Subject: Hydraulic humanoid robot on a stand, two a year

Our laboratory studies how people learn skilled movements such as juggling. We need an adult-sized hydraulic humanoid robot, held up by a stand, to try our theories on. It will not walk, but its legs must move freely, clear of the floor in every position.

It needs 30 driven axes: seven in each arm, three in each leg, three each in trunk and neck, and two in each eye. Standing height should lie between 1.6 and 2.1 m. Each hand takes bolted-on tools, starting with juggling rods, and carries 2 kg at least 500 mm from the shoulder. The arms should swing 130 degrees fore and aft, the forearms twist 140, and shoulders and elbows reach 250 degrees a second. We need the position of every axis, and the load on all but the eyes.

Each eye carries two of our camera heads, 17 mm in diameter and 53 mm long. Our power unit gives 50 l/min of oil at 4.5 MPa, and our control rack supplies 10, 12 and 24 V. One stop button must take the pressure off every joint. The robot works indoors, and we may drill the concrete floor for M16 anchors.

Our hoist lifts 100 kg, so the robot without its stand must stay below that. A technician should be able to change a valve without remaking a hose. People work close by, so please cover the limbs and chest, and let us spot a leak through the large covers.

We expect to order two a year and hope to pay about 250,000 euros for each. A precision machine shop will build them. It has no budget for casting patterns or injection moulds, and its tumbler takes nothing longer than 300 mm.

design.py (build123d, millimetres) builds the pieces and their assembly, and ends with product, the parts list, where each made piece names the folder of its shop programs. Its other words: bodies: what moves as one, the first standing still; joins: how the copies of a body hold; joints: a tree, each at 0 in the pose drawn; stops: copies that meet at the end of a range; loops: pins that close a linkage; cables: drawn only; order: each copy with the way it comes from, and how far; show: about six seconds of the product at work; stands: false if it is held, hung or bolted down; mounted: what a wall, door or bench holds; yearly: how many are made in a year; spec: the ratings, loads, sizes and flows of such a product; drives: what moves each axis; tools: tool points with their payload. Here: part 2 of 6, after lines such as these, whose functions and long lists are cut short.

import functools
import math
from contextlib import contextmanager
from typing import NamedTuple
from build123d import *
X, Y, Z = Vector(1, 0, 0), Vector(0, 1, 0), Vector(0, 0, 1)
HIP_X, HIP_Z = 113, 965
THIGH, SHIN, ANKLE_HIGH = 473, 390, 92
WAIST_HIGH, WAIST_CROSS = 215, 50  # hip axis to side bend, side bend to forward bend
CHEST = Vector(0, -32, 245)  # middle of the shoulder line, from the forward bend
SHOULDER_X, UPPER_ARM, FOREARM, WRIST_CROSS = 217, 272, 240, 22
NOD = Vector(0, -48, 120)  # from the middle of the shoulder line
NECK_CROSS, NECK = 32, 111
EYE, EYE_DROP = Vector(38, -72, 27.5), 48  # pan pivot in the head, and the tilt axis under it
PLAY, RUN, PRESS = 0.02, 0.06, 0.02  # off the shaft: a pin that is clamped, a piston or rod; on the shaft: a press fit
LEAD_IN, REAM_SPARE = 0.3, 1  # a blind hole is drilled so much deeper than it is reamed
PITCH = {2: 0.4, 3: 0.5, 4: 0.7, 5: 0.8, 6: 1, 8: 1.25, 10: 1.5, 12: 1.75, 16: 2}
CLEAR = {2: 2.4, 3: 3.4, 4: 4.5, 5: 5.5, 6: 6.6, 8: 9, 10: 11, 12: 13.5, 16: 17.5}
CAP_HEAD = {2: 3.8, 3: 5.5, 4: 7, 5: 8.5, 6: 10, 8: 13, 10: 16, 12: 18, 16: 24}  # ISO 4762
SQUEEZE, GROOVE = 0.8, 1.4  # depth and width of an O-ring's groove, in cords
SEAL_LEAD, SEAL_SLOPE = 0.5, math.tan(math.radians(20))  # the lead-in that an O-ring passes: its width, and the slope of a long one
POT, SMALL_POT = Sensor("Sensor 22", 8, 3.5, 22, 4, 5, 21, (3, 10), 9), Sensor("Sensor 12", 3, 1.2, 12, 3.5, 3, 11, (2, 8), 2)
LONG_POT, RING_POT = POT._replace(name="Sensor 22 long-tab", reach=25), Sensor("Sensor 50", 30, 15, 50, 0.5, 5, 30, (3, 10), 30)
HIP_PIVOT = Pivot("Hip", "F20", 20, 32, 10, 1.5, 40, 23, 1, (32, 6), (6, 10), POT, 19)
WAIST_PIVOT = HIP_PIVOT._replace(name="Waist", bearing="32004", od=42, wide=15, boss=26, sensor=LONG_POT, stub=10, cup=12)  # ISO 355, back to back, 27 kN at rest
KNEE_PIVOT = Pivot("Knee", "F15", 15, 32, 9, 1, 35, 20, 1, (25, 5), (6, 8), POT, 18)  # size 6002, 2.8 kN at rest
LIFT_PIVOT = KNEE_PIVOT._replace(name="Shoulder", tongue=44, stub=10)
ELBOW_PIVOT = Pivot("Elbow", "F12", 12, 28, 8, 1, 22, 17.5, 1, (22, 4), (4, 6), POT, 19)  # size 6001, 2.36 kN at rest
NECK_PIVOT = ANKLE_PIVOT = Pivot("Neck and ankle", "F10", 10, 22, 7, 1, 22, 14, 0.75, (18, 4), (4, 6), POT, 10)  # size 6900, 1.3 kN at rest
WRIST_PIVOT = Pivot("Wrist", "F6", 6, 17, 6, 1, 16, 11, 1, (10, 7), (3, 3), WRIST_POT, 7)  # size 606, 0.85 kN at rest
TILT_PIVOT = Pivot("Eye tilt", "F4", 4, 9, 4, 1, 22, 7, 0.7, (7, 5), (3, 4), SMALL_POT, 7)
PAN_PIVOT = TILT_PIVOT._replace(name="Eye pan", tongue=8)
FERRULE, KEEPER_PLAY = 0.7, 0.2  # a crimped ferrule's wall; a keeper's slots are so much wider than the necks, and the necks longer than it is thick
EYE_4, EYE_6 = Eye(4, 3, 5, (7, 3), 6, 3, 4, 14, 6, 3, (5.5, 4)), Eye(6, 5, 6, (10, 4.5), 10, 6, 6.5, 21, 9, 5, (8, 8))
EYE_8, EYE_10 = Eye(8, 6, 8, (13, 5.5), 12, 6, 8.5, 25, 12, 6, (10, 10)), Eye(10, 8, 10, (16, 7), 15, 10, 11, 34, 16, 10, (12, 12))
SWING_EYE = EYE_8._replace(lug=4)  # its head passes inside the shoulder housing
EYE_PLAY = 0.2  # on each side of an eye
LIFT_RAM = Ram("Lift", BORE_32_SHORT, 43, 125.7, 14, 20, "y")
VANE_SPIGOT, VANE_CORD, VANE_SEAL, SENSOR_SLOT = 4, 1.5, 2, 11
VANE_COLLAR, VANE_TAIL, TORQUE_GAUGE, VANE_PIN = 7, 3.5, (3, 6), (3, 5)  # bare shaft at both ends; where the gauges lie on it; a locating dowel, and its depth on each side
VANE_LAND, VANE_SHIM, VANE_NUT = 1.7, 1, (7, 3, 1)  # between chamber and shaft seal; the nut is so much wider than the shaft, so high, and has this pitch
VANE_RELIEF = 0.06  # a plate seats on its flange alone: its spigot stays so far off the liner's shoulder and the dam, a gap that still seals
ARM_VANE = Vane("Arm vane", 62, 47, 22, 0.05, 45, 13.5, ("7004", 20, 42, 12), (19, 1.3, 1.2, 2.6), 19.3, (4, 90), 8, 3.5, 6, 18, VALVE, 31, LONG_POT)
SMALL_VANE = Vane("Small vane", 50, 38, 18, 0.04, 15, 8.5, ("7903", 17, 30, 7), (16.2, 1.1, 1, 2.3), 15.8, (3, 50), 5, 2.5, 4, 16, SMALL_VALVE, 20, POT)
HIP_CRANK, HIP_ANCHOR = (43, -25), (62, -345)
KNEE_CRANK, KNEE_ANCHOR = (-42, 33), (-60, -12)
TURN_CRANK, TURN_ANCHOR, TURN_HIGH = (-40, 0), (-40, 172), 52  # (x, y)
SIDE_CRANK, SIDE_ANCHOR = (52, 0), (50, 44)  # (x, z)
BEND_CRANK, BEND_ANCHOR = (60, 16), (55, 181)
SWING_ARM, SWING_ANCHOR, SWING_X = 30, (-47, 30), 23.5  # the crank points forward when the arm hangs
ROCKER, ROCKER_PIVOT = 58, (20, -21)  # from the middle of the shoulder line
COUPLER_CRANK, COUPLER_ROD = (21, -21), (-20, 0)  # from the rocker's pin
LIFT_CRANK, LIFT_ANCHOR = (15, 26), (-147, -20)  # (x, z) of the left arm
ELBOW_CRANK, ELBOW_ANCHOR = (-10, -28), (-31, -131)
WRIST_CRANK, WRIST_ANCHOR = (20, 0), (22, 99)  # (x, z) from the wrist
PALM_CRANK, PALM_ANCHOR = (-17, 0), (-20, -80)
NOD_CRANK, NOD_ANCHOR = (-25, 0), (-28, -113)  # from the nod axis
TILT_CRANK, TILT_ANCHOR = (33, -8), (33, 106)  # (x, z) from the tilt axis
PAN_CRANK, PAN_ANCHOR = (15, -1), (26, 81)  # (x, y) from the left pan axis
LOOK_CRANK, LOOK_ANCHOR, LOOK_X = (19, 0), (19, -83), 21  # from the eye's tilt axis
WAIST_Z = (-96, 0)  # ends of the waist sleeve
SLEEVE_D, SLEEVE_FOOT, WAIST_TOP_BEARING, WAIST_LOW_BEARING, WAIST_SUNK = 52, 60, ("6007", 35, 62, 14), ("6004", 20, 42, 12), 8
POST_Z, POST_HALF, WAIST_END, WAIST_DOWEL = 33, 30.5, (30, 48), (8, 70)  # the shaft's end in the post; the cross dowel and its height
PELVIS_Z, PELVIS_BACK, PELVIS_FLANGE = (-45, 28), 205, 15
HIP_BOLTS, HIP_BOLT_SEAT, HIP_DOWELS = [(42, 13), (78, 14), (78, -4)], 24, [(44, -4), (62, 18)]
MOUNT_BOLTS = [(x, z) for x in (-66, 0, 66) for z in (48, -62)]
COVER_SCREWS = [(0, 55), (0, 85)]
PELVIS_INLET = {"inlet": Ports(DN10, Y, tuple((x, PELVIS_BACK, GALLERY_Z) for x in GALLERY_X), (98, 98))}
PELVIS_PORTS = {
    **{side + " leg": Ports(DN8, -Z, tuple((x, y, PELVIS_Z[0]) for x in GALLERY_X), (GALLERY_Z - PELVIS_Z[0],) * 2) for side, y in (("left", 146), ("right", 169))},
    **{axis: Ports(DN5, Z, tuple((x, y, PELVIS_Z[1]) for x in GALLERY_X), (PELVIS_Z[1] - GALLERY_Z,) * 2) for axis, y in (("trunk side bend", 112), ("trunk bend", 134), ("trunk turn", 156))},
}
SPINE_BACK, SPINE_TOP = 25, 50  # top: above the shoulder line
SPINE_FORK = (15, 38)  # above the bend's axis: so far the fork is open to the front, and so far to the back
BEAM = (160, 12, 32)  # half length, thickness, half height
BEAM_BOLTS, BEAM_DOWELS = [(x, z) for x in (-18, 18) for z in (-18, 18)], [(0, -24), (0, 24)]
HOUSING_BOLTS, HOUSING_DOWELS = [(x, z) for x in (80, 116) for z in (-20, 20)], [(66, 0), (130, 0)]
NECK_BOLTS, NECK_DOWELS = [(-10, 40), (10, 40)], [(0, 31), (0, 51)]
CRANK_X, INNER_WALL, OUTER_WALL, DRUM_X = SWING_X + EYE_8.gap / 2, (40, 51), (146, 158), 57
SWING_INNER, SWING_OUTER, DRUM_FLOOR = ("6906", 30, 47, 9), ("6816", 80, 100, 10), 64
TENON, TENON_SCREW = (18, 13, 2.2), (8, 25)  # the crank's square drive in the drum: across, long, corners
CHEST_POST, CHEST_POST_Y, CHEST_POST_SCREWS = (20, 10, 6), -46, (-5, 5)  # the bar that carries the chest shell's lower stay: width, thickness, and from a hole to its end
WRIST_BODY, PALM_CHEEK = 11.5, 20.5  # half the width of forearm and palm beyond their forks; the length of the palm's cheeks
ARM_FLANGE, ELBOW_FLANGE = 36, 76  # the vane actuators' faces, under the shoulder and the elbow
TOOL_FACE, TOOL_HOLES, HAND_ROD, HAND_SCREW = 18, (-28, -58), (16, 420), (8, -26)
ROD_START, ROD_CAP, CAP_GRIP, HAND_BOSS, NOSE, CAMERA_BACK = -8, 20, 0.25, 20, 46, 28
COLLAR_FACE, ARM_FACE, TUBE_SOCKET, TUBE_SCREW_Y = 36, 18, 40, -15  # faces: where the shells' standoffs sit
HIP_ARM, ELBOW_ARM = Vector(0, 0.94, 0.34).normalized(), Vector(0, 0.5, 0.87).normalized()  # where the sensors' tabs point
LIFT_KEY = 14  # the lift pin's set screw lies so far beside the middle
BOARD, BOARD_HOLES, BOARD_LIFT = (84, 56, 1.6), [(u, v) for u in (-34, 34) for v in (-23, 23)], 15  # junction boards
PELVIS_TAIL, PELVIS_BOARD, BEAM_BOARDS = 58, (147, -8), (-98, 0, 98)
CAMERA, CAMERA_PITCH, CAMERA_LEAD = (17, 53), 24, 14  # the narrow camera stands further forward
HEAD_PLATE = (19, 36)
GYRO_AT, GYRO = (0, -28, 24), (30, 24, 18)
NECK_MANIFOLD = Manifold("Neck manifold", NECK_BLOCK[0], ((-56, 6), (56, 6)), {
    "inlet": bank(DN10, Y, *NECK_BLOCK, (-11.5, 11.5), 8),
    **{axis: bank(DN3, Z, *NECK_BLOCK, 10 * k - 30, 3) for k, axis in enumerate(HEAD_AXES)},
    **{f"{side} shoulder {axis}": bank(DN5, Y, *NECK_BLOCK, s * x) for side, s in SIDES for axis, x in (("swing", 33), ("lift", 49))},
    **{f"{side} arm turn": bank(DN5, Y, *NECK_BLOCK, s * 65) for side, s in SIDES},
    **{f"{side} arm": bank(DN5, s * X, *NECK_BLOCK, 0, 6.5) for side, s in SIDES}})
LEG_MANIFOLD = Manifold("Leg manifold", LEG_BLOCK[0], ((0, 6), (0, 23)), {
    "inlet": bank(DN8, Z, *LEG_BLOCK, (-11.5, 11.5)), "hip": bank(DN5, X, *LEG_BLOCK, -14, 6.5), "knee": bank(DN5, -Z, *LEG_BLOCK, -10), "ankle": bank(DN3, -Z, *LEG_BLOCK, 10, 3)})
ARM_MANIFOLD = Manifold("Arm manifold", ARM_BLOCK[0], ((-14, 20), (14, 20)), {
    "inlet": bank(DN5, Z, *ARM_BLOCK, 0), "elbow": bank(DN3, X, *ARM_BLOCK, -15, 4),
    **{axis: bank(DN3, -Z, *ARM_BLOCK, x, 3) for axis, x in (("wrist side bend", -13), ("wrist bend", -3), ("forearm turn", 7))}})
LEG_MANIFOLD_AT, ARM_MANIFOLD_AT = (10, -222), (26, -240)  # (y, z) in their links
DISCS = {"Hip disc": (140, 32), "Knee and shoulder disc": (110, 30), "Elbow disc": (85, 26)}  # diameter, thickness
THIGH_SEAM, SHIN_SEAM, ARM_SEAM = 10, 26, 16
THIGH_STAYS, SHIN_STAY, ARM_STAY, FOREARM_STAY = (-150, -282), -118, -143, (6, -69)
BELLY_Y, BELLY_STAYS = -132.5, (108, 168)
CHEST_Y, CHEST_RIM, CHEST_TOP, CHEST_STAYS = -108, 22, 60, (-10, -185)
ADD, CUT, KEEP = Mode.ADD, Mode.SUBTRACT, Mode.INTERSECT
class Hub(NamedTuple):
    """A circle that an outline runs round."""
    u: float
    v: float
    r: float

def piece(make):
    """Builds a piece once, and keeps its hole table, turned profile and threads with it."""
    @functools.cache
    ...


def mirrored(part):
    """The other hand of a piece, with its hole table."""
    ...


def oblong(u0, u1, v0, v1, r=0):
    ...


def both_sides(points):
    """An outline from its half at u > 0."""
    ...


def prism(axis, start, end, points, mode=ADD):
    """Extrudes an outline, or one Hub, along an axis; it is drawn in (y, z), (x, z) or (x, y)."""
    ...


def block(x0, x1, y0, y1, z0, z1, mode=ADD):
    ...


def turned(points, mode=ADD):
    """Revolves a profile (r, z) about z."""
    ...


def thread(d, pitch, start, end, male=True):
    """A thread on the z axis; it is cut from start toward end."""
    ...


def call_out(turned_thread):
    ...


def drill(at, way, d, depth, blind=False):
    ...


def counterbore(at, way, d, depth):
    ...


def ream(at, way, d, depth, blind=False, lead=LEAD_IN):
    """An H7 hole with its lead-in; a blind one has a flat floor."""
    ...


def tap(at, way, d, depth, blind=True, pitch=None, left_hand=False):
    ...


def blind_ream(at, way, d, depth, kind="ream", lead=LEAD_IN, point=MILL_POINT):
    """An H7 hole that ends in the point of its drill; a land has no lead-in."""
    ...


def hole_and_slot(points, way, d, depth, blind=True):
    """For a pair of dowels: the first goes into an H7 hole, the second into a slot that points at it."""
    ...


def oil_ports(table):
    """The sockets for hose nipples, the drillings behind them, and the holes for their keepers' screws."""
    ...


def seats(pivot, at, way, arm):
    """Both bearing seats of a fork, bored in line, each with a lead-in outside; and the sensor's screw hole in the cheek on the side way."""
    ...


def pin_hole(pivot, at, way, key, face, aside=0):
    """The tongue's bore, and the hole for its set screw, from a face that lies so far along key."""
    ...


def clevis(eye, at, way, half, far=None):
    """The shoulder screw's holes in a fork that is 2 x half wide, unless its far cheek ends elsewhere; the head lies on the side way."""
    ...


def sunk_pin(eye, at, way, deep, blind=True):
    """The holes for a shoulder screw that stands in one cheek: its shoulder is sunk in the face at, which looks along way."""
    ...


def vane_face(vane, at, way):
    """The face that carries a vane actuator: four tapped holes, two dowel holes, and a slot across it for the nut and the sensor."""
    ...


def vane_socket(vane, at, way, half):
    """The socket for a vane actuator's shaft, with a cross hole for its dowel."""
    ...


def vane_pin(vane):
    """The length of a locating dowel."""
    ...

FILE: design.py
@piece
def make_vane_plate(vane):
    """Either end plate, with the groove of the shaft seal in its bore; z = 0 is its outer face."""
    _, _, seat, deep = vane.bearing
    r, spigot, top, groove = vane.od / 2, (vane.seat - RUN) / 2, vane.plate + VANE_SPIGOT, vane.seat / 2 - VANE_CORD * SQUEEZE
    bore, seal = vane.hub / 2 + vane.gap, vane.hub / 2 + VANE_CORD * SQUEEZE
    with BuildPart() as plate:
        turned([(seat / 2 + LEAD_IN, 0), (r - 0.5, 0), (r, 0.5), (r, vane.plate), (spigot, vane.plate), (spigot, vane.plate + 0.8), (groove, vane.plate + 0.8), (groove, vane.plate + 0.8 + VANE_CORD * GROOVE),
                (spigot, vane.plate + 0.8 + VANE_CORD * GROOVE), (spigot, top - LEAD_IN), (spigot - LEAD_IN, top), (bore + LEAD_IN, top), (bore, top - LEAD_IN), (bore, top - VANE_LAND), (seal, top - VANE_LAND),
                (seal, vane.seal_at), (bore, vane.seal_at), (bore, deep + 0.5), (seat / 2 - 2, deep + 0.5), (seat / 2 - 2, deep), (seat / 2, deep), (seat / 2, LEAD_IN)])
        for x, y in vane.holes:
            drill((x, y, 0), Z, CLEAR[vane.screw[0]], vane.plate)
        for x, y in vane.pins:
            ream((x, y, 0), Z, VANE_PIN[0], vane.plate)
        tap((0, vane.sensor.reach, 0), Z, vane.sensor.screw[0], 5.3)
    return plate.part


@piece
def make_vane_liner(vane):
    valve, r, room, end = vane.valve, vane.od / 2, vane.chamber / 2, vane.long - vane.plate
    pad = Vector(0, r - 1.5, vane.valve_at)
    with BuildPart() as liner:
        with BuildSketch(Plane.XY.offset(vane.plate)):
            Circle(r)
        extrude(amount=end - vane.plate)
        with BuildSketch(Plane.XY.offset(vane.plate)) as chamber:
            Circle(room)
            with Locations((0, r / 2)):
                Rectangle(vane.dam, r, mode=CUT)  # the dam
            fillet([v for v in chamber.vertices() if v.Y > room / 2 and abs(v.X) < vane.dam], vane.root)
            Circle(vane.hub / 2 + vane.gap)
        extrude(amount=end - vane.plate, mode=CUT)
        ream((0, 0, vane.plate), Z, vane.seat, VANE_SPIGOT + VANE_RELIEF, blind=True, lead=SEAL_LEAD)
        ream((0, 0, end), -Z, vane.seat, VANE_SPIGOT + VANE_RELIEF, blind=True, lead=SEAL_LEAD)
        block(-r, r, pad.Y, r, vane.plate, end, CUT)
        for x, y in vane.holes:
            drill((x, y, vane.plate), Z, CLEAR[vane.screw[0]], end - vane.plate)
        for s in (1, -1):
            tap(pad + Z * (s * valve.screws), -Y, valve.screw[0], valve.screw[1] - valve.high + 1.5 * PITCH[valve.screw[0]])
            drill(pad + X * (s * valve.ports), -Y, valve.port, r - room + vane.root + 1, blind=True)
        for x, y in vane.pins:
            blind_ream((x, y, vane.plate), Z, VANE_PIN[0], vane_pin(vane) - VANE_PIN[1] - vane.plate + 0.5)
    return liner.part


def tang(vane, middle, oversize=0):
    """The vane's root, seen along y."""
    reach = (vane.wide - vane.dam) / 2 - 1
    return [Hub(0, middle + s * reach, (vane.root_wide + oversize) / 2) for s in (-1, 1)]


def tail_thread(vane):
    return thread(vane.bearing[1], VANE_NUT[2], -vane.long - VANE_TAIL, 1 - vane.long)


def vane_nut_thread(vane):
    return thread(vane.bearing[1], VANE_NUT[2], VANE_NUT[1], 0, male=False)


@piece
def make_vane_rotor(vane):
    """The shaft, with a flat and a keyway for the vane; a cone leads each end of its plain hub into a seal. z = 0 is the actuator's output face."""
    shaft, hub, clip, slot = vane.bearing[1] / 2, vane.hub / 2, vane.clip[0] / 2, vane.clip[1]
    end, stub, tail, wing = VANE_COLLAR + vane.socket, (POT.bore + PRESS) / 2, -vane.long - VANE_TAIL, (vane.wide - RUN) / 2
    wall, free = VANE_SHIM + vane.clip[2], vane.bearing[3] + 0.15  # the circlip lies against the outer wall of its groove; the hub stays clear of the inner rings
    cone = list(dict.fromkeys([(hub, -free - SEAL_LEAD / SEAL_SLOPE), (hub - SEAL_LEAD, -free), (shaft, -free)]))
    with BuildPart() as rotor:
        turned([(0, tail - 6.5), (stub - LEAD_IN, tail - 6.5), (stub, tail - 6.5 + LEAD_IN), (stub, tail), (shaft - 0.5, tail), (shaft, tail + 0.5), *((r, -vane.long - z) for r, z in cone[::-1]), *cone,
                (shaft, wall - slot), (clip, wall - slot), (clip, wall), (shaft, wall), (shaft, end - 0.5), (shaft - 0.5, end), (0, end)])
        call_out(tail_thread(vane))
        block(-hub, hub, -hub - 1, -vane.flat, -vane.long / 2 - wing, -vane.long / 2 + wing, CUT)
        block(-hub, hub, -hub, -POT.flat, tail - 6.5, tail - 0.3, CUT)
        prism("y", -hub, vane.dam - vane.flat, tang(vane, -vane.long / 2), CUT)
        ream((shaft, 0, VANE_COLLAR + vane.socket / 2), -X, vane.dowel, 2 * shaft)
    return rotor.part


@piece
def make_vane_nut(vane):
    """z = 0 bears on the inner ring."""
    bore, (more, high, _) = vane.bearing[1] / 2, VANE_NUT
    r = bore + more / 2
    with BuildPart() as nut:
        turned([(bore, 0), (bore + 2, 0), (r, 0.5), (r, high), (bore, high)])
        call_out(vane_nut_thread(vane))
        for s in (1, -1):
            drill((s * (bore + r) / 2, 0, high), -Z, 1.5, 1.8, blind=True)  # for the pin spanner
    return nut.part


@piece
def make_setting_ring(bore, d, thick):
    """Ground to suit at assembly."""
    with BuildPart() as setting_ring:
        with BuildSketch():
            Circle(d / 2)
            Circle(bore / 2, mode=CUT)
        extrude(amount=thick)
    return setting_ring.part


@piece
def make_vane(vane):
    """The wing, with a groove for its seal along the tip; z = 0 is its middle."""
    half, tip = (vane.wide - RUN) / 2, (vane.chamber - RUN) / 2
    with BuildPart() as wing:
        prism("z", -half, half, Hub(0, 0, tip))
        prism("z", -half, half, oblong(-vane.dam / 2, vane.dam / 2, -vane.chamber, -vane.flat), KEEP)
        prism("y", -vane.flat, vane.dam - vane.flat, tang(vane, 0, PRESS))
        block(-VANE_SEAL / 2, VANE_SEAL / 2, -vane.chamber, VANE_SEAL * SQUEEZE - vane.chamber / 2, -half, half, CUT)
    return wing.part


def make_vane_seal(vane):
    with BuildPart() as seal:
        prism("z", (RUN - vane.wide) / 2, (vane.wide - RUN) / 2, oblong(-VANE_SEAL / 2, VANE_SEAL / 2, VANE_SEAL * (SQUEEZE - 1) - vane.chamber / 2, VANE_SEAL * SQUEEZE - vane.chamber / 2, 0.7))
    return seal.part


# ================================================================ pivots
def pin_thread(pivot):
    return thread(pivot.d, pivot.pitch, -pivot.face - pivot.nut[1] - 1, -pivot.face + 1.5)


@piece
def make_pivot_pin(pivot):
    """The flat for the tongue's set screw and the flat for the sensor both lie toward +x."""
    r, head, face = (pivot.d - PLAY) / 2, pivot.d / 2 + (2 if pivot.d > 6 else 1), pivot.face
    stub, top, end = (pivot.sensor.bore + PRESS) / 2, pivot.outer + pivot.stub, pin_thread(pivot)["from"][2]
    with BuildPart() as pin:
        turned([(0, end), (r - 0.6 * pivot.pitch, end), (r, end + 0.6 * pivot.pitch), (r, face), (head, face), (head, pivot.outer + pivot.sensor.lift - 0.5), (stub, pivot.outer + pivot.sensor.lift - 0.5),
                (stub, top - LEAD_IN), (stub - LEAD_IN, top), (0, top)])
        call_out(pin_thread(pivot))
        block(pivot.flat, head, -head, head, 1.5 - pivot.half, pivot.half - 1.5, CUT)
        block(pivot.sensor.flat, head, -head, head, pivot.outer + pivot.sensor.lift - 0.3, top, CUT)
        if pivot.stub > 10:
            tap((0, 0, top), -Z, 4, 9)  # holds the disc
    return pin.part


def disc_floor(name):
    """Depth of a disc's pocket, in which the sensor's lead has its loop."""
    return DISCS[name][1] - 15


@piece
def make_disc(name):
    d, thick = DISCS[name]
    r, floor = d / 2, disc_floor(name)
    with BuildPart() as disc:
        turned([(CLEAR[4] / 2, floor), (r - 13, floor), (r - 13, 0), (r, 0, 7), (r, thick, 0.15 * d - 2), (0.66 * r, thick), (0.60 * r, thick - 4), (0.44 * r, thick - 4), (0.40 * r, thick - 7),
                (0.24 * r, thick - 7), (0.24 * r, thick - 9), (CLEAR[4] / 2, thick - 9)])
    return disc.part


# ================================================================ pelvis and trunk
@piece
def make_pelvis():
    low, high = PELVIS_Z
    side, front = HIP_X - HIP_PIVOT.outer, PELVIS_BACK - PELVIS_FLANGE
    x, y = TURN_ANCHOR
    seat = EYE_10.gap / 2 + EYE_10.lug
    with BuildPart() as pelvis:
        prism("z", low, high, both_sides([Hub(0, 0, 38), (50, 30, 11), (side, 30, 6), (side, 92, 6), (PELVIS_TAIL, 102, 9), (PELVIS_TAIL, front), (0, front)]))
        prism("y", front, PELVIS_BACK, oblong(-75, 75, -75, TURN_HIGH + seat, 8))  # pelvis mount, 150 wide, six M10
        prism("z", high, TURN_HIGH + seat, [Hub(x, y, 12), (x + 12, front, 5.5), (x + 18, front), (x + 18, PELVIS_BACK), (x - 18, PELVIS_BACK), (x - 18, front), (x - 12, front, 5.5)])  # fork of the turn cylinder
        prism("x", x - 18, x + 18, oblong(y - 20, y + 17, TURN_HIGH - EYE_10.gap / 2, TURN_HIGH + EYE_10.gap / 2, 5.5), CUT)
        ream((x, y, TURN_HIGH + seat), -Z, EYE_10.pin, EYE_10.lug)
        tap((x, y, TURN_HIGH - EYE_10.gap / 2), -Z, EYE_10.screw, EYE_10.thread + 2)
        ream((0, 0, low), Z, SLEEVE_D, high - low)
        ream((0, 0, high), -Z, *WAIST_TOP_BEARING[2:], blind=True)
        for u, v in MOUNT_BOLTS:
            drill((u, PELVIS_BACK, v), -Y, CLEAR[10], PELVIS_FLANGE)
        for s in (1, -1):
            for u, v in HIP_BOLTS:
                tap((s * side, u, v), -s * X, 8, 18)
            for u, v in HIP_DOWELS:
                blind_ream((s * side, u, v), -s * X, 8, 15)
            for u, v in BOARD_HOLES:
                tap((s * PELVIS_TAIL, u + PELVIS_BOARD[0], v + PELVIS_BOARD[1]), -s * X, 3, 7)
        for u, v in COVER_SCREWS:
            tap((u, v, low), Z, 4, 9)
        oil_ports(PELVIS_INLET | PELVIS_PORTS)
    return pelvis.part


@piece
def make_waist_sleeve():
    """Pressed into the pelvis from below, it carries the lower bearing."""
    low, high = WAIST_Z
    r, foot, (_, _, seat, deep) = (SLEEVE_D + PRESS) / 2, SLEEVE_FOOT / 2, WAIST_LOW_BEARING
    with BuildPart() as sleeve:
        turned([(seat / 2 + LEAD_IN, low), (foot - 1, low), (foot, low + 1), (foot, PELVIS_Z[0]), (r, PELVIS_Z[0]), (r, high - 1), (r - 1, high), (seat / 2 - 3, high),
                (seat / 2 - 3, low + WAIST_SUNK + deep), (seat / 2, low + WAIST_SUNK + deep), (seat / 2, low + LEAD_IN)])
        tap((0, LONG_POT.reach, low), Z, LONG_POT.screw[0], 6)
    return sleeve.part


@piece
def make_waist_shaft():
    """The post is pressed on until the shaft's end meets the floor of its socket, clear of the fillet."""
    low, high, seat = WAIST_Z[0], PELVIS_Z[1], PELVIS_Z[1] - WAIST_TOP_BEARING[3]
    top, under, stub, r, end = WAIST_TOP_BEARING[1] / 2, WAIST_LOW_BEARING[1] / 2, (POT.bore + PRESS) / 2, (WAIST_END[0] + PRESS) / 2, POST_Z + WAIST_END[1]
    with BuildPart() as shaft:
        turned([(0, low - 10), (stub - LEAD_IN, low - 10), (stub, low - 9.7), (stub, low), (under - 0.6, low), (under, low + 0.6), (under, low + WAIST_SUNK + WAIST_LOW_BEARING[3] + 1), (top - 1, low + 40),
                (top - 1, seat - 2), (top, seat - 1), (top, high), (top + 3, high), (top + 3, POST_Z - 2), (r, POST_Z - 2, 2), (r, end - 0.5), (r - 0.5, end), (0, end)])
        call_out(thread(WAIST_LOW_BEARING[1], HIP_PIVOT.pitch, low, low + WAIST_SUNK + 1.5))
        block(-under, under, POT.flat, under, low - 10, low - 0.5, CUT)
        ream((0, r, WAIST_DOWEL[1]), -Y, WAIST_DOWEL[0], 2 * r)
    return shaft.part


@piece
def make_waist_post():
    pivot, eye, seat = WAIST_PIVOT, EYE_10, EYE_10.gap / 2 + EYE_10.lug
    (ax, az), (cx, cy), slot, top = SIDE_ANCHOR, TURN_CRANK, (TURN_HIGH - eye.gap / 2, TURN_HIGH + eye.gap / 2), WAIST_HIGH + pivot.boss
    with BuildPart() as post:
        prism("y", -pivot.outer, pivot.outer, [(cx - 13, POST_Z), (cx - 13, TURN_HIGH + seat), (-21, TURN_HIGH + seat, 9), (-21, 170), Hub(0, WAIST_HIGH, pivot.boss), (21, 170), (21, az + 11, 7), Hub(ax, az, 11)])
        prism("x", cx - 13, ax + 12, both_sides([(POST_HALF, POST_Z), (POST_HALF, 176, 12), (pivot.outer, 186), (pivot.outer, top)]), KEEP)
        prism("z", POST_Z, 100, [(ax + 12, -seat), (24, -seat, 6.5), (24, -pivot.outer), (ax + 12, -pivot.outer)], CUT)
        prism("z", POST_Z, 100, [(ax + 12, seat), (24, seat, 6.5), (24, pivot.outer), (ax + 12, pivot.outer)], CUT)
        prism("z", POST_Z, 100, [(-24, -pivot.outer), (-24, -12.5, 6.5), (cx, -12.5), (cx, 12.5), (-24, 12.5, 6.5), (-24, pivot.outer), (cx - 14, pivot.outer), (cx - 14, -pivot.outer)], CUT)
        prism("z", POST_Z, TURN_HIGH + seat, Hub(cx, cy, 12.5))
        block(cx - 13, -19, -35, 35, *slot, CUT)  # crank of the trunk turn
        prism("y", 11, 35, oblong(-30, -13, *slot, 2.5), CUT)  # room for its rod
        prism("y", 17.5, 35, oblong(-30, 6, *slot, 6.5), CUT)
        block(ax - 15, ax + 12, -eye.gap / 2, eye.gap / 2, POST_Z, az + 14, CUT)  # fork of the side-bend cylinder
        block(-pivot.boss, pivot.boss, -pivot.inner, pivot.inner, WAIST_HIGH - 38, top, CUT)
        prism("x", -22, 22, oblong(-15, 15, 100, 160, 11), CUT)  # way for hoses
        seats(pivot, (0, 0, WAIST_HIGH), Y, -Z)
        clevis(eye, (cx, cy, TURN_HIGH), Z, seat, TURN_HIGH - POST_Z)
        clevis(eye, (ax, 0, az), -Y, seat)
        ream((0, 0, POST_Z), Z, *WAIST_END, blind=True)
        ream((0, -POST_HALF, WAIST_DOWEL[1]), Y, WAIST_DOWEL[0], 2 * POST_HALF)
        for z in BELLY_STAYS:
            tap((0, -POST_HALF, z), Y, 4, 9.5)
    return post.part


@piece
def make_waist_cross():
    pivot, eye, half = WAIST_PIVOT, EYE_10, WAIST_PIVOT.half
    side, bend = Hub(*SIDE_CRANK, 12), Hub(BEND_CRANK[0], WAIST_CROSS + BEND_CRANK[1], 12)
    with BuildPart() as cross:
        prism("y", -half, half, [Hub(0, 0, half), (-half, 30), (half, 30), (half, 14, 7), side])
        prism("x", -half, half, [Hub(0, WAIST_CROSS, half), (-half, 20), (half, 20), (half, 38, 9), bend])
        block(side.u - 18, side.u + 12, -eye.gap / 2, eye.gap / 2, -half, half, CUT)
        block(-eye.gap / 2, eye.gap / 2, bend.u - 22, bend.u + 12, 30, 80, CUT)
        pin_hole(pivot, (0, 0, 0), Y, -X, half)
        pin_hole(pivot, (0, 0, WAIST_CROSS), X, -Y, half)
        clevis(eye, (side.u, 0, side.v), -Y, half)
        clevis(eye, (0, bend.u, bend.v), X, half)
    return cross.part


@piece
def make_spine():
    pivot, top = WAIST_PIVOT, CHEST.Z + SPINE_TOP
    (sy, sz), (by, bz), face = SWING_ANCHOR, BEND_ANCHOR, SWING_X - EYE_8.gap / 2
    (_, ry, rz), nose, (wide, _, end) = CHEST + Vector(0, *ROCKER_PIVOT), CHEST.Y + CHEST_POST_Y, CHEST_POST
    with BuildPart() as spine:
        prism("x", -pivot.outer, pivot.outer, [Hub(0, 0, pivot.boss), (18, 50, 30), (18, bz - 10, 9), Hub(by, bz, 12), (SPINE_BACK, bz + 22, 9), (SPINE_BACK, top), (-7, top), (-7, rz + 10, 5), Hub(ry, rz, 9.5),
                                               (-16, rz - 16, 9), (-16, sz + 9.5, 5), Hub(sy, sz, 9.5), (-26, sz - 13, 9)])
        prism("x", -wide / 2, wide / 2, [Hub(sy, sz, 9.5), (sy - 10, sz - end, 5.5), (nose, sz - end), (nose, sz + end), (sy - 10, sz + end, 5.5)])
        block(-pivot.inner, pivot.inner, -2 * pivot.boss, pivot.boss, -pivot.boss, SPINE_FORK[0], CUT)
        prism("z", *SPINE_FORK, oblong(-pivot.inner, pivot.inner, -pivot.boss, 2 * pivot.boss, 6.5), CUT)
        for s in (1, -1):
            block(s * face, s * (face + EYE_8.gap), sy - 16, sy + 13, sz - 18, sz + 10, CUT)  # forks of the swing cylinders
            ream((s * pivot.outer, sy, sz), -s * X, EYE_8.pin, EYE_8.lug)
            tap((s * face, sy, sz), -s * X, EYE_8.screw, EYE_8.thread + 1.5)
            prism("y", ry - 10, ry + 9.5, oblong(s * face, s * (face + EYE_8.gap), rz - 16, rz + 16, 4.5), CUT)  # forks of the rockers
            seat = face + SWING_EYE.gap + SWING_EYE.lug
            counterbore((s * pivot.outer, ry, rz), -s * X, SWING_EYE.head[0] + 1, pivot.outer - seat)
            ream((s * seat, ry, rz), -s * X, SWING_EYE.pin, SWING_EYE.lug)
            tap((s * face, ry, rz), -s * X, SWING_EYE.screw, SWING_EYE.thread + 1.5)
        block(-EYE_10.gap / 2, EYE_10.gap / 2, by - 16, by + 12, bz - 16, bz + 24, CUT)
        prism("y", -16, 18, oblong(-16, 16, 85, 140, 11), CUT)  # way for hoses
        seats(pivot, (0, 0, 0), X, Z)
        clevis(EYE_10, (0, by, bz), X, pivot.outer)
        for x in CHEST_POST_SCREWS:
            tap((x, nose, sz), Y, 4, 11)
        for x, z in BEAM_BOLTS:
            tap((x, SPINE_BACK, CHEST.Z + z), -Y, 8, 15)
        for x, z in BEAM_DOWELS:
            blind_ream((x, SPINE_BACK, CHEST.Z + z), -Y, 6, 10)
        for x, y in NECK_BOLTS:
            tap((x, CHEST.Y + y, top), -Z, 6, 13.5)
        for x, y in NECK_DOWELS:
            blind_ream((x, CHEST.Y + y, top), -Z, 4, 6)
    return spine.part


@piece
def make_chest_post():
    """Stands on the spine's nose, in front of the swing cylinders; z = 0 is at its screws."""
    (wide, thick, end), stay = CHEST_POST, CHEST.Z + CHEST_STAYS[1] - SWING_ANCHOR[1]
    with BuildPart() as post:
        block(-wide / 2, wide / 2, -thick / 2, thick / 2, -end, stay + end)
        for x in CHEST_POST_SCREWS:
            drill((x, -thick / 2, 0), Y, CLEAR[4], thick)
        tap((0, -thick / 2, stay), Y, 4, thick, blind=False)
    return post.part


@piece
def make_shoulder_beam():
    half, thick, high = BEAM
    with BuildPart() as beam:
        prism("y", 0, thick, oblong(-half, half, -high, high, 10))
        for x, z in BEAM_BOLTS:
            drill((x, thick, z), -Y, CLEAR[8], thick)
        for s in (1, -1):
            for x, z in HOUSING_BOLTS:
                drill((s * x, thick, z), -Y, CLEAR[6], thick)
            for x, z in HOUSING_DOWELS:
                ream((s * x, 0, z), Y, 6, thick)
        hole_and_slot([(x, 0, z) for x, z in BEAM_DOWELS], Y, 6, thick, blind=False)
        for x, y in NECK_MANIFOLD.screws:
            tap((x, y, high), -Z, 5, 8.5)
        for x in BEAM_BOARDS:
            for u, v in BOARD_HOLES:
                tap((x + u, thick, v), -Y, 3, thick, blind=False)
    return beam.part


# ================================================================ arm
@piece
def make_shoulder_housing():
    back, high = SPINE_BACK - CHEST.Y, BEAM[2]
    (a, b), (c, d) = INNER_WALL, OUTER_WALL
    with BuildPart() as housing:
        prism("z", -high, high, [(a, 0), (b, 0), (b, back - 12, 8.5), (c, back - 12, 8.5), (c, 0), (d, 0), (d, back), (a, back)])
        prism("x", c, d, [Hub(0, 0, SWING_OUTER[2] / 2 + 5), (back, high), (back, -high)])
        prism("x", a, b, [Hub(0, 0, RING_POT.reach + 5), (back, high), (back, -high)])
        ream((a, 0, 0), X, SWING_INNER[2], SWING_INNER[3], blind=True)
        prism("x", a, b, Hub(0, 0, SWING_INNER[2] / 2 - 2.5), CUT)
        ream((d, 0, 0), -X, SWING_OUTER[2], SWING_OUTER[3], blind=True)
        prism("x", c - 9, d, Hub(0, 0, SWING_OUTER[2] / 2 - 3), CUT)
        tap((a, -RING_POT.reach, 0), X, RING_POT.screw[0], b - a, blind=False)
        for x, z in HOUSING_BOLTS:
            tap((x, back, z), -Y, 6, 12, blind=False)
        hole_and_slot([(x, back, z) for x, z in HOUSING_DOWELS], -Y, 6, 12, blind=False)
    return housing.part


def tenon(oversize=0):
    half = (TENON[0] + oversize) / 2
    return oblong(-half, half, -half, half, TENON[2] + oversize / 2)


@piece
def make_shoulder_drum():
    """Swings about z, and carries the lift cylinder and the fork of the lift; x is up."""
    pivot, eye, shaft, ring, end = LIFT_PIVOT, EYE_8, SWING_INNER[1] / 2, SWING_OUTER[1] / 2, SHOULDER_X + LIFT_PIVOT.boss
    z, x, wall, window, out = SHOULDER_X + LIFT_ANCHOR[0], LIFT_ANCHOR[1], OUTER_WALL[1], LIFT_RAM.flat + 1.1, ring + 5
    start, floor = INNER_WALL[0], INNER_WALL[0] + TENON[1] + 0.5
    with BuildPart() as drum:
        turned([(0, start), (shaft - 0.5, start), (shaft, start + 0.5), (shaft, DRUM_X), (ring - 8, DRUM_X), (ring - 0.5, DRUM_X + 13), (ring - 0.5, wall - SWING_OUTER[3] - 2),
                (ring, wall - SWING_OUTER[3] - 1), (ring, wall), (ring + 1.5, wall), (ring + 1.5, end), (0, end)])
        prism("y", -out, out, both_sides([(out, 0), (out, wall + 4), (pivot.boss, wall + 4, 9), Hub(0, SHOULDER_X, pivot.boss)]), KEEP)
        for s in (1, -1):
            block(-out, out, s * pivot.outer, s * out, wall + 4, end, CUT)
        block(-out, out, -pivot.inner, pivot.inner, wall + 4, end, CUT)
        prism("x", -out, out, oblong(-window, window, z + 7, OUTER_WALL[0] - 4, 6.5), CUT)
        prism("x", x + 8.5, out, oblong(-window, window, DRUM_FLOOR, z + 30, 6.5), CUT)  # room for the barrel's rear end
        prism("z", OUTER_WALL[0] - 14, wall + 4, [Hub(-19, window - 10, 10), Hub(-19, 10 - window, 10), Hub(23, 12 - window, 12), Hub(23, window - 12, 12)], CUT)
        prism("x", -out, x + 12.5, oblong(-eye.gap / 2, eye.gap / 2, z - 11, z + 16, 3.5), CUT)
        seats(pivot, (0, 0, SHOULDER_X), Y, -Z)
        tap((0, -pivot.outer, SHOULDER_X - POT.reach), Y, POT.screw[0], pivot.outer - pivot.inner, blind=False)
        prism("y", eye.gap / 2 + eye.lug, out, [Hub(x, z + v, (eye.head[0] + 1) / 2) for v in (0, 4)], CUT)  # room for the pin's head
        ream((x, eye.gap / 2 + eye.lug, z), -Y, eye.pin, eye.lug)
        tap((x, -eye.gap / 2, z), -Y, eye.screw, eye.thread + 1.5)
        prism("z", start, floor, tenon(), CUT)
        tap((0, 0, floor), Z, TENON_SCREW[0], DRUM_FLOOR - floor, blind=False)
    return drum.part

@piece
def make_swing_crank():
    """The left one, pointing along -y. Its screw draws the square tenon into the drum, and the hub against the drum's end. A bridge carries the second cheek of its fork."""
    eye, hub, wall, d = EYE_8, SWING_INNER[1] / 2, INNER_WALL[0], TENON_SCREW[0]
    fork, inner = [Hub(-SWING_ARM, 0, 9.5), Hub(-SWING_ARM / 2, 8, 6.5)], CRANK_X - eye.gap
    with BuildPart() as crank:
        prism("x", wall, wall + TENON[1], tenon(PRESS))
        chamfer(crank.edges().group_by(Axis.X)[-1], LEAD_IN)
        prism("x", CRANK_X, wall - 0.5, [Hub(0, 0, hub), *fork])
        prism("x", wall - 4.5, wall, Hub(0, 0, hub + 2.5))  # keeps the arm from drawing out of its bearing
        prism("x", inner - eye.lug, CRANK_X, fork)
        block(inner, CRANK_X, -SWING_ARM - 12, eye.r + 1 - SWING_ARM, -12, 20, CUT)
        block(inner, CRANK_X, -SWING_ARM, 0, -12, 2, CUT)
        counterbore((CRANK_X, 0, 0), X, CAP_HEAD[d] + 1, d)
        drill((CRANK_X + d, 0, 0), X, CLEAR[d], wall + TENON[1] - CRANK_X - d)
        ream((inner - eye.lug, -SWING_ARM, 0), X, eye.pin, eye.lug)
        tap((CRANK_X, -SWING_ARM, 0), X, eye.screw, wall - 0.5 - CRANK_X, blind=False)
    return crank.part


@piece
def make_right_swing_crank():
    return mirrored(make_swing_crank())


@piece
def make_swing_rocker():
    """From its pivot along y."""
    eye, half = SWING_EYE, SWING_EYE.gap / 2 - EYE_PLAY
    with BuildPart() as rocker:
        prism("x", -half, half, [Hub(0, 0, eye.r), (14, -5.5, 12), (ROCKER - 14, -5.5, 12), Hub(ROCKER, 0, eye.r), (ROCKER - 14, 5.5, 12), (14, 5.5, 12)])
        for y in (0, ROCKER):
            ream((half, y, 0), -X, eye.bush[0], 2 * half)
    return rocker.part


@piece
def make_swing_coupler():
    """The left one: a fork for the rocker and the piston rod, and a bushed tongue for the crank."""
    eye, half, (y, z) = SWING_EYE, SWING_EYE.gap / 2 - EYE_PLAY, COUPLER_CRANK
    seat, far = eye.gap / 2 + eye.lug, eye.gap / 2 + eye.thread
    with BuildPart() as coupler:
        prism("x", -far, seat, [Hub(*COUPLER_ROD, eye.r), Hub(0, 0, eye.r), Hub(13, -2, eye.r), Hub(y, z, eye.r), (8, -eye.r, 7)])
        for start, end in ((-far, -half), (half, seat)):
            block(start, end, 0, 2 * y, 2 * z, z / 2, CUT)  # room for the crank's cheeks
        block(-eye.gap / 2, eye.gap / 2, COUPLER_ROD[0] - eye.r, eye.r + 0.7, z, eye.r, CUT)
        ream((half, y, z), -X, eye.bush[0], 2 * half)
        for pin in ((0, 0), COUPLER_ROD):
            clevis(eye, (0, *pin), X, seat, far)
    return coupler.part


@piece
def make_right_swing_coupler():
    return mirrored(make_swing_coupler())


@piece
def make_shoulder_knuckle():
    pivot, eye, r = LIFT_PIVOT, EYE_8, ARM_VANE.od / 2
    with BuildPart() as knuckle:
        prism("y", -pivot.half, pivot.half, [(-16, -22), (23, -22), (23, -21), (16, -21, 6.5), (16, -8, 6.5), (NOSE, -8), (NOSE, 8), (27, 8, 5), Hub(*LIFT_CRANK, 9.5), Hub(0, 0, 16)])
        prism("z", -ARM_FLANGE, -21, Hub(0, 0, r))
        block(-20, 30, -eye.gap / 2, eye.gap / 2, 11, 40, CUT)
        pin_hole(pivot, (0, 0, 0), Y, X, NOSE, LIFT_KEY)
        clevis(eye, (LIFT_CRANK[0], 0, LIFT_CRANK[1]), Y, pivot.half)
        vane_face(ARM_VANE, -ARM_FLANGE, -Z)
        tap((NOSE, 0, 0), -X, 4, 9)
    return knuckle.part


@piece
def make_upper_arm():
    pivot, eye, top = ELBOW_PIVOT, EYE_6, -ARM_FLANGE - ARM_VANE.long - VANE_COLLAR
    (y, z), back = ELBOW_ANCHOR, ARM_MANIFOLD_AT[0]
    with BuildPart() as arm:
        prism("x", -pivot.outer, pivot.outer, [(back, top, 3), (back, -240, 30), Hub(0, -UPPER_ARM, pivot.boss), (0, -250, 12), (1, -200, 60), (-11, z - 13), (-11, z - 5, 3.5), Hub(y, z, 7.5), (-22, top, 3)])
        block(-pivot.inner, pivot.inner, -20, 30, -UPPER_ARM - pivot.boss, -UPPER_ARM + 22, CUT)
        block(-eye.gap / 2, eye.gap / 2, y - 10, y + 10, z - 10, top, CUT)
        prism("x", -pivot.outer, pivot.outer, [Hub(13, -205, 5.5), Hub(11, -165, 5.5)], CUT)
        for u, v in ARM_MANIFOLD.screws:
            tap((u, back, ARM_MANIFOLD_AT[1] + v), -Y, 4, 8.5)
        for s in (1, -1):
            counterbore((s * pivot.outer, ARM_SEAM, ARM_STAY), -s * X, 9, pivot.outer - ARM_FACE)
            tap((s * ARM_FACE, ARM_SEAM, ARM_STAY), -s * X, 4, 9.5)
        seats(pivot, (0, 0, -UPPER_ARM), X, ELBOW_ARM)
        tap(Vector(-pivot.outer, 0, -UPPER_ARM) + ELBOW_ARM * POT.reach, X, POT.screw[0], pivot.outer - pivot.inner, blind=False)
        clevis(eye, (0, y, z), X, pivot.outer)
        vane_socket(ARM_VANE, top, -Z, pivot.outer)
    return arm.part


@piece
def make_elbow_link():
    pivot, eye, r = ELBOW_PIVOT, EYE_6, SMALL_VANE.od / 2
    y, z = ELBOW_CRANK
    with BuildPart() as link:
        prism("x", -pivot.half, pivot.half, [Hub(0, 0, 11), (16, -61, 5.5), (22, -61), (22, -62), (-17, -62), (-17, -61), (-9, -61, 5.5), (-7, -42, 9), Hub(y, z, 7.5)])
        prism("z", -ELBOW_FLANGE, -61, oblong(-r, r, -r, r, 14))
        block(-eye.gap / 2, eye.gap / 2, y - 10, -7.5, z - 16, 12, CUT)
        prism("y", y - 10, y + 7.2, oblong(-eye.gap / 2, eye.gap / 2, z - 22, -7, 2.5), CUT)
        pin_hole(pivot, (0, 0, 0), X, Y, 11.5)
        clevis(eye, (0, y, z), X, pivot.half)
        vane_face(SMALL_VANE, -ELBOW_FLANGE, -Z)
        for s in (1, -1):
            tap((s * r, *FOREARM_STAY), -s * X, 4, 9.5)
    return link.part


@piece
def make_forearm():
    pivot, top = WRIST_PIVOT, -ELBOW_FLANGE - SMALL_VANE.long - VANE_COLLAR
    x, z, seat = WRIST_ANCHOR[0], WRIST_ANCHOR[1] - FOREARM, EYE_4.gap / 2 + EYE_4.lug
    with BuildPart() as arm:
        prism("y", -pivot.outer, pivot.outer, [(-13, top), (13, top), (13, z + 6, 3.5), Hub(x, z, 4.5), (7, z - 5, 3.5), (2, -205, 30), Hub(0, -FOREARM, pivot.boss), (-13, -200, 40)])
        for s in (1, -1):
            block(-15, 30, s * WRIST_BODY, s * pivot.outer, 29 - FOREARM, top, CUT)
        block(-15, 15, -pivot.inner, pivot.inner, -FOREARM - pivot.boss, -FOREARM + 22, CUT)
        block(15, 30, -pivot.outer, -seat, z - 10, z + 10, CUT)
        block(15, 30, -EYE_4.gap / 2, EYE_4.gap / 2, z - 10, z + 10, CUT)
        seats(pivot, (0, 0, -FOREARM), Y, Z)
        ream((x, -seat, z), Y, EYE_4.pin, EYE_4.lug)
        tap((x, EYE_4.gap / 2, z), Y, EYE_4.screw, WRIST_BODY - EYE_4.gap / 2, blind=False)
        vane_socket(SMALL_VANE, top, -Z, 13)
    return arm.part


@piece
def make_wrist_cross():
    half, eye, r = WRIST_PIVOT.half, EYE_4, EYE_4.gap / 2 + EYE_4.lug
    with BuildPart() as cross:
        prism("y", -r, r, [Hub(0, 0, r), (-r, -WRIST_CROSS / 2), (r, -WRIST_CROSS / 2), (r, -5, 2.5), Hub(*WRIST_CRANK, 4.5)])
        prism("x", -r, r, [Hub(0, -WRIST_CROSS, r), (r, -WRIST_CROSS / 2), (-r, -WRIST_CROSS / 2), (-r, 5 - WRIST_CROSS, 2.5), Hub(PALM_CRANK[0], -WRIST_CROSS, 4.5)])
        prism("y", -half, half, Hub(0, 0, r - 1))  # bosses for the inner rings
        prism("x", -half, half, Hub(0, -WRIST_CROSS, r - 1))
        block(WRIST_CRANK[0] - 10, WRIST_CRANK[0] + 5, -eye.gap / 2, eye.gap / 2, -r, r, CUT)
        block(-eye.gap / 2, eye.gap / 2, PALM_CRANK[0] - 5, PALM_CRANK[0] + 7.5, -r - WRIST_CROSS, r - WRIST_CROSS, CUT)
        pin_hole(WRIST_PIVOT, (0, 0, 0), Y, -X, r)
        pin_hole(WRIST_PIVOT, (0, 0, -WRIST_CROSS), X, Y, r)
        clevis(eye, (WRIST_CRANK[0], 0, 0), -Y, r)
        clevis(eye, (0, PALM_CRANK[0], -WRIST_CROSS), -X, r)
    return cross.part


@piece
def make_palm():
    """Its back and the arm that anchors the cylinder are 8.5 thick at least."""
    pivot, (y, z), seat, inside = WRIST_PIVOT, PALM_ANCHOR, EYE_4.gap / 2 + EYE_4.lug, TOOL_FACE - 8.5
    with BuildPart() as palm:
        prism("x", -pivot.outer, pivot.outer, [Hub(0, 0, pivot.boss), (-3, -22, 12), (-3, -26), (inside, -35, 3.5), (inside, z + 4.5, 3.5), Hub(y, z, 4.5), (TOOL_FACE, z - 7, 8), (TOOL_FACE, -18, 6)])
        for s in (1, -1):
            block(s * WRIST_BODY, s * pivot.outer, -30, TOOL_FACE, z - 10, -PALM_CHEEK, CUT)
        block(-pivot.inner, pivot.inner, -15, 20, -16, pivot.boss, CUT)
        for start, end in ((-pivot.outer, -seat), (-EYE_4.gap / 2, EYE_4.gap / 2), (seat + 2, pivot.outer)):
            block(start, end, -30, y + 8, z - 10, z + 10, CUT)
        seats(pivot, (0, 0, 0), X, -Z)
        ream((-seat, y, z), X, EYE_4.pin, EYE_4.lug)
        tap((EYE_4.gap / 2, y, z), X, EYE_4.screw, EYE_4.thread, blind=False)
        for at in TOOL_HOLES:  # M4 tool face
            tap((0, TOOL_FACE, at), -Y, 4, 9, blind=at > -36)
        tap((WRIST_BODY, *HAND_SCREW), -X, 3, 8.5)
    return palm.part


@piece
def make_hand_rod():
    d, long = HAND_ROD
    with BuildPart() as rod:
        prism("z", -long, 0, Hub(0, 0, d / 2))
        for z in TOOL_HOLES:
            counterbore((0, d / 2, z - ROD_START), -Y, 8, 6)
            drill((0, d / 2 - 6, z - ROD_START), -Y, CLEAR[4], d - 6)
    return rod.part


# ================================================================ neck and head
@piece
def make_neck_base():
    pivot, eye = NECK_PIVOT, EYE_6
    y, z, back = NOD.Y + NOD_ANCHOR[0], NOD.Z + NOD_ANCHOR[1], SPINE_BACK - CHEST.Y
    with BuildPart() as base:
        prism("x", -pivot.outer, pivot.outer, [(back, SPINE_TOP), (back, SPINE_TOP + 18), (-28, SPINE_TOP + 18, 14), Hub(NOD.Y, NOD.Z, pivot.boss), (-57, 90, 30), (-57, z + 7.5, 4), (y - 10, z + 7.5, 4),
                                               (y - 10, -19, 3), (-55, -19, 8), (-53, 0, 20), (-48.5, 12, 20), (-48.5, SPINE_TOP, 9)])
        block(-pivot.inner, pivot.inner, -70, -20, NOD.Z - 24, NOD.Z + pivot.boss, CUT)
        prism("y", y - 10, y + 11, oblong(-eye.gap / 2, eye.gap / 2, z - 9, z + 12, 2.5), CUT)
        seats(pivot, NOD, X, -Z)
        clevis(eye, (0, y, z), X, pivot.outer)
        tap((0, y - 10, CHEST_STAYS[0]), Y, 4, 9.5)
        hole_and_slot([(u, v, SPINE_TOP) for u, v in NECK_DOWELS], Z, 4, 6)
        for u, v in NECK_BOLTS:
            drill((u, v, SPINE_TOP + 18), -Z, CLEAR[6], 18)
    return base.part


@piece
def make_neck_cross():
    pivot, eye, half = NECK_PIVOT, EYE_6, NECK_PIVOT.half
    nod, tilt = Hub(*NOD_CRANK, 7.5), Hub(TILT_CRANK[0], NECK_CROSS + TILT_CRANK[1], 7.5)
    with BuildPart() as cross:
        prism("x", -half, half, [Hub(0, 0, half), (half, 18), (-half, 18), (-half, 8, 3.5), nod])
        prism("y", -half, half, [Hub(0, NECK_CROSS, half), (-half, 12), (half, 12), (half, 17.5, 4.5), tilt])
        block(-eye.gap / 2, eye.gap / 2, nod.u - 8, nod.u + 12, -half, half, CUT)
        block(tilt.u - 12, tilt.u + 8, -eye.gap / 2, eye.gap / 2, 14, NECK_CROSS + half, CUT)
        pin_hole(pivot, (0, 0, 0), X, Y, half)
        pin_hole(pivot, (0, 0, NECK_CROSS), Y, -X, half)
        clevis(eye, (0, nod.u, nod.v), X, half)
        clevis(eye, (tilt.u, 0, tilt.v), Y, half)
    return cross.part


@piece
def make_neck_link():
    pivot, eye, r, (x, z) = NECK_PIVOT, EYE_6, SMALL_VANE.od / 2, TILT_ANCHOR
    seat = eye.gap / 2 + eye.lug
    with BuildPart() as link:
        prism("y", -r, r, [Hub(0, 0, pivot.boss), (13, 40), (15, z - 7.5, 4), (x, z - 7.5), (x + 7, z - 7.5, 6), (x + 7, NECK, 6), (-r, NECK), (-r, NECK - 16), (-13, NECK - 32, 14), (-13, 40)])
        prism("x", -r, x + 7, both_sides([(pivot.outer, -pivot.boss), (pivot.outer, NECK - 30, 14), (r, NECK - 16), (r, NECK)]), KEEP)
        prism("z", -pivot.boss, NECK, [(-r, -r, 14), (r - 2, -r, 12), (r - 1, -seat, 3.5), (x + 7, -seat), (x + 7, seat), (r - 1, seat, 3.5), (r - 2, r, 12), (-r, r, 14)], KEEP)
        block(-r, r, -pivot.inner, pivot.inner, -pivot.boss, 26, CUT)
        block(x - 8.5, x + 7, -eye.gap / 2, eye.gap / 2, z - 10, NECK, CUT)
        prism("x", -r, r, oblong(-9, 9, 38, 76, 8.5), CUT)  # way for hoses
        seats(pivot, (0, 0, 0), Y, Z)
        clevis(eye, (x, 0, z), Y, seat)
        vane_face(SMALL_VANE, NECK, Z)
    return link.part


@piece
def make_head_frame():
    pivot, (low, high) = PAN_PIVOT, HEAD_PLATE
    x, y, face = EYE.X + PAN_ANCHOR[0], EYE.Y + PAN_ANCHOR[1], EYE.Z + PAN_PIVOT.half
    with BuildPart() as head:
        prism("z", low, high, both_sides([(0, -46), (EYE.X - 6, -46, 5), (EYE.X - 6, EYE.Y + 8), Hub(EYE.X, EYE.Y, pivot.boss), (EYE.X + 6, EYE.Y + 8), (EYE.X + 6, y + 2, 5), (x - 6, y - 1.5), Hub(x, y, 4.5), (x, y + 15, 6),
                                          (EYE.X + 8, y + 17, 9), (EYE.X - 14, y + 6, 12), (0, y + 6)]))
        prism("z", VANE_COLLAR, low, oblong(-13, 13, -13, 13, 7))
        block(-50, 50, EYE.Y - pivot.boss, EYE.Y + 17, EYE.Z - pivot.inner, EYE.Z + pivot.inner, CUT)
        prism("z", GYRO_AT[2], high, oblong(-26, 26, GYRO_AT[1] - 14, GYRO_AT[1] + 14, 4.5), CUT)
        for s in (1, -1):
            block(s * (x - 12), s * (x + 10), y - 10, y + 25, face, high, CUT)
            seats(pivot, (s * EYE.X, EYE.Y, EYE.Z), Z, Y)
            sunk_pin(EYE_4, (s * x, y, face), Z, face - low, blind=False)
            tap((s * (GYRO[0] / 2 + 4), *GYRO_AT[1:]), -Z, 3, GYRO_AT[2] - low, blind=False)
        vane_socket(SMALL_VANE, VANE_COLLAR, Z, 13)
    return head.part


def manifold_block(manifold):
    wide, deep, high = manifold.size
    prism("z", 0, high, oblong(-wide / 2, wide / 2, 0, deep, 1.5))
    oil_ports(manifold.ports)


@piece
def make_neck_manifold():
    """Shares pressure and return among head, shoulders and arms."""
    with BuildPart() as block_of_ports:
        manifold_block(NECK_MANIFOLD)
        for x, y in NECK_MANIFOLD.screws:
            drill((x, y, NECK_MANIFOLD.size[2]), -Z, CLEAR[5], NECK_MANIFOLD.size[2])
    return block_of_ports.part


@piece
def make_limb_manifold(limb):
    """Shares a limb's pressure and return among its valves."""
    manifold = LEG_MANIFOLD if limb == "leg" else ARM_MANIFOLD
    with BuildPart() as block_of_ports:
        manifold_block(manifold)
        for x, z in manifold.screws:
            drill((x, manifold.size[1], z), -Y, CLEAR[4], manifold.size[1])
    return block_of_ports.part


@piece
def make_hose_keeper(hose, pitch):
    """Holds two nipples at x = +-pitch / 2, which come in from its ends."""
    half, wide, slot = (pitch + hose.spigot) / 2, math.ceil(hose.neck + 2 * hose.keeper + 1), hose.neck + KEEPER_PLAY
    with BuildPart() as keeper:
        with BuildSketch():
            RectangleRounded(2 * half, wide, hose.keeper)
            with Locations([(s * (pitch / 2 + slot), 0) for s in (1, -1)]):
                SlotCenterToCenter(2 * slot, slot, mode=CUT)
            Circle(CLEAR[hose.screw[0]] / 2, mode=CUT)
        extrude(amount=hose.keeper)
    return keeper.part


@piece
def make_valve_keeper(valve):
    """Covers a valve's nose."""
    wide, high, slot = valve.face[0], valve.sockets[1] + 1.5 * valve.hose.keeper, valve.hose.neck + KEEPER_PLAY
    with BuildPart() as keeper:
        with BuildSketch():
            with Locations((0, high / 2 - valve.sockets[0])):
                RectangleRounded(wide, high, 1)
            with Locations([(s * valve.pitch / 2, -slot) for s in (1, -1)]):
                SlotCenterToCenter(2 * slot, slot, rotation=90, mode=CUT)
            with Locations((0, valve.rise)):
                Circle(CLEAR[valve.keeper_screw[0]] / 2, mode=CUT)
        extrude(amount=valve.hose.keeper)
    return keeper.part


@piece
def make_left_eye_yoke():
    pivot, top, face = TILT_PIVOT, EYE_DROP + PAN_PIVOT.half, LOOK_X - EYE_4.gap / 2
    y, z = LOOK_ANCHOR
    with BuildPart() as yoke:
        prism("x", -pivot.outer, face + 2, [(4, top), (-7, top), (-7, -8, 10), (-4, -16), (-4, z - 4.5, 10), Hub(y, z, 4.5), (4, z + 4.5, 4), (4, -9, 5), Hub(0, 0, pivot.boss), (4, 9, 5)])
        prism("y", -10, 30, [(-pivot.outer, top), (-pivot.outer, -9), (-pivot.inner, -9), (-pivot.inner, top - 8, 1.5), (pivot.inner, top - 8, 1.5), (pivot.inner, z + 9), (face - 8, z + 9), (face - 8, z - 5), (face, z - 5),
                             (face, -14), (pivot.outer, -9, 4), (pivot.outer, top - 12, 2.5), (face + 2, top - 12), (face + 2, top)], KEEP)
        seats(pivot, (0, 0, 0), -X, Z)
        pin_hole(PAN_PIVOT, (0, 0, EYE_DROP), Z, -Y, 7)
        sunk_pin(EYE_4, (*PAN_CRANK, top), Z, EYE_4.lug + EYE_4.thread + 0.8)
        sunk_pin(EYE_4, (face, y, z), X, 8, blind=False)
    return yoke.part


@piece
def make_right_eye_yoke():
    return mirrored(make_left_eye_yoke())


@piece
def make_camera_holder():
    half, y, face = TILT_PIVOT.half, LOOK_CRANK[0], LOOK_X - EYE_4.gap / 2
    with BuildPart() as holder:
        prism("y", -9, y + 4, oblong(-half, half, -25, 25, 7))
        prism("x", half, face, Hub(y, 0, 4))
        pin_hole(TILT_PIVOT, (0, 0, 0), X, -Y, 9)
        sunk_pin(EYE_4, (face, y, 0), X, EYE_4.lug + EYE_4.thread + 0.8)
        for s in (1, -1):
            ream((0, -9, s * CAMERA_PITCH / 2), Y, CAMERA[0], y + 13)
            tap((0, 10, s * 25), -s * Z, 3, 6, blind=False)
    return holder.part


# ================================================================ leg
@piece
def make_hip_yoke():
    pivot, eye = HIP_PIVOT, EYE_10
    with BuildPart() as yoke:
        prism("x", -pivot.outer, pivot.outer, [Hub(0, 0, pivot.boss), (24, -20, 9), Hub(*HIP_CRANK, 13), (60, -17, 9), (90, -17, 6), (90, 26, 6), (30, 26)])
        block(-pivot.inner, pivot.inner, -pivot.boss, 29, -40, 30, CUT)
        block(-eye.gap / 2, eye.gap / 2, 29, 90, -40, -12, CUT)
        seats(pivot, (0, 0, 0), X, HIP_ARM)
        tap(Vector(-pivot.outer, 0, 0) + HIP_ARM * POT.reach, X, POT.screw[0], pivot.outer - pivot.inner, blind=False)
        clevis(eye, (0, *HIP_CRANK), X, pivot.outer)
        for y, z in HIP_BOLTS:
            for s in (1, -1):
                counterbore((s * pivot.outer, y, z), -s * X, 14, pivot.outer - HIP_BOLT_SEAT)
            drill((HIP_BOLT_SEAT, y, z), -X, CLEAR[8], 2 * HIP_BOLT_SEAT)
        for s in (1, -1):
            hole_and_slot([(s * pivot.outer, y, z) for y, z in reversed(HIP_DOWELS)], -s * X, 8, 15)
    return yoke.part


@piece
def make_thigh():
    half, eye = HIP_PIVOT.half, EYE_10
    (ky, kz), (hy, hz) = KNEE_ANCHOR, HIP_ANCHOR
    with BuildPart() as thigh:
        prism("x", -half, half, [Hub(0, 0, 22), Hub(ky, kz, 13), (-22, -62, 40), (-7, -290, 200), (-4, -432, 40), Hub(0, -THIGH, 17), (24, -430, 60), (26, -385, 20), Hub(hy, hz, 12), (26, hz + 12, 9),
                                 (26, -120, 100), (16, -38, 30)])
        for s in (1, -1):
            block(s * KNEE_PIVOT.half, s * half, -30, 40, -THIGH - 17, -THIGH + 58, CUT)
            for z0, z1 in ((-158, -184), (-226, -270), (-304, -400)):
                prism("x", s * 5, s * half, [Hub(10, z0 - 9, 8.5), Hub(10, z1 + 9, 8.5)], CUT)
            for z in THIGH_STAYS:
                tap((s * half, THIGH_SEAM, z), -s * X, 4, 9.5)
            for _, z in LEG_MANIFOLD.screws:
                tap((s * half, LEG_MANIFOLD_AT[0], LEG_MANIFOLD_AT[1] + z), -s * X, 4, 10.5)
        block(-eye.gap / 2, eye.gap / 2, ky - 13, ky + 17, kz - 45, kz + 25, CUT)
        block(-eye.gap / 2, eye.gap / 2, hy - 16, hy + 12, hz - 35, hz + 14, CUT)
        pin_hole(HIP_PIVOT, (0, 0, 0), X, Z, 22)
        pin_hole(KNEE_PIVOT, (0, 0, -THIGH), X, Y, 18)
        clevis(eye, (0, ky, kz), X, half)
        clevis(eye, (0, hy, hz), X, half)
    return thigh.part
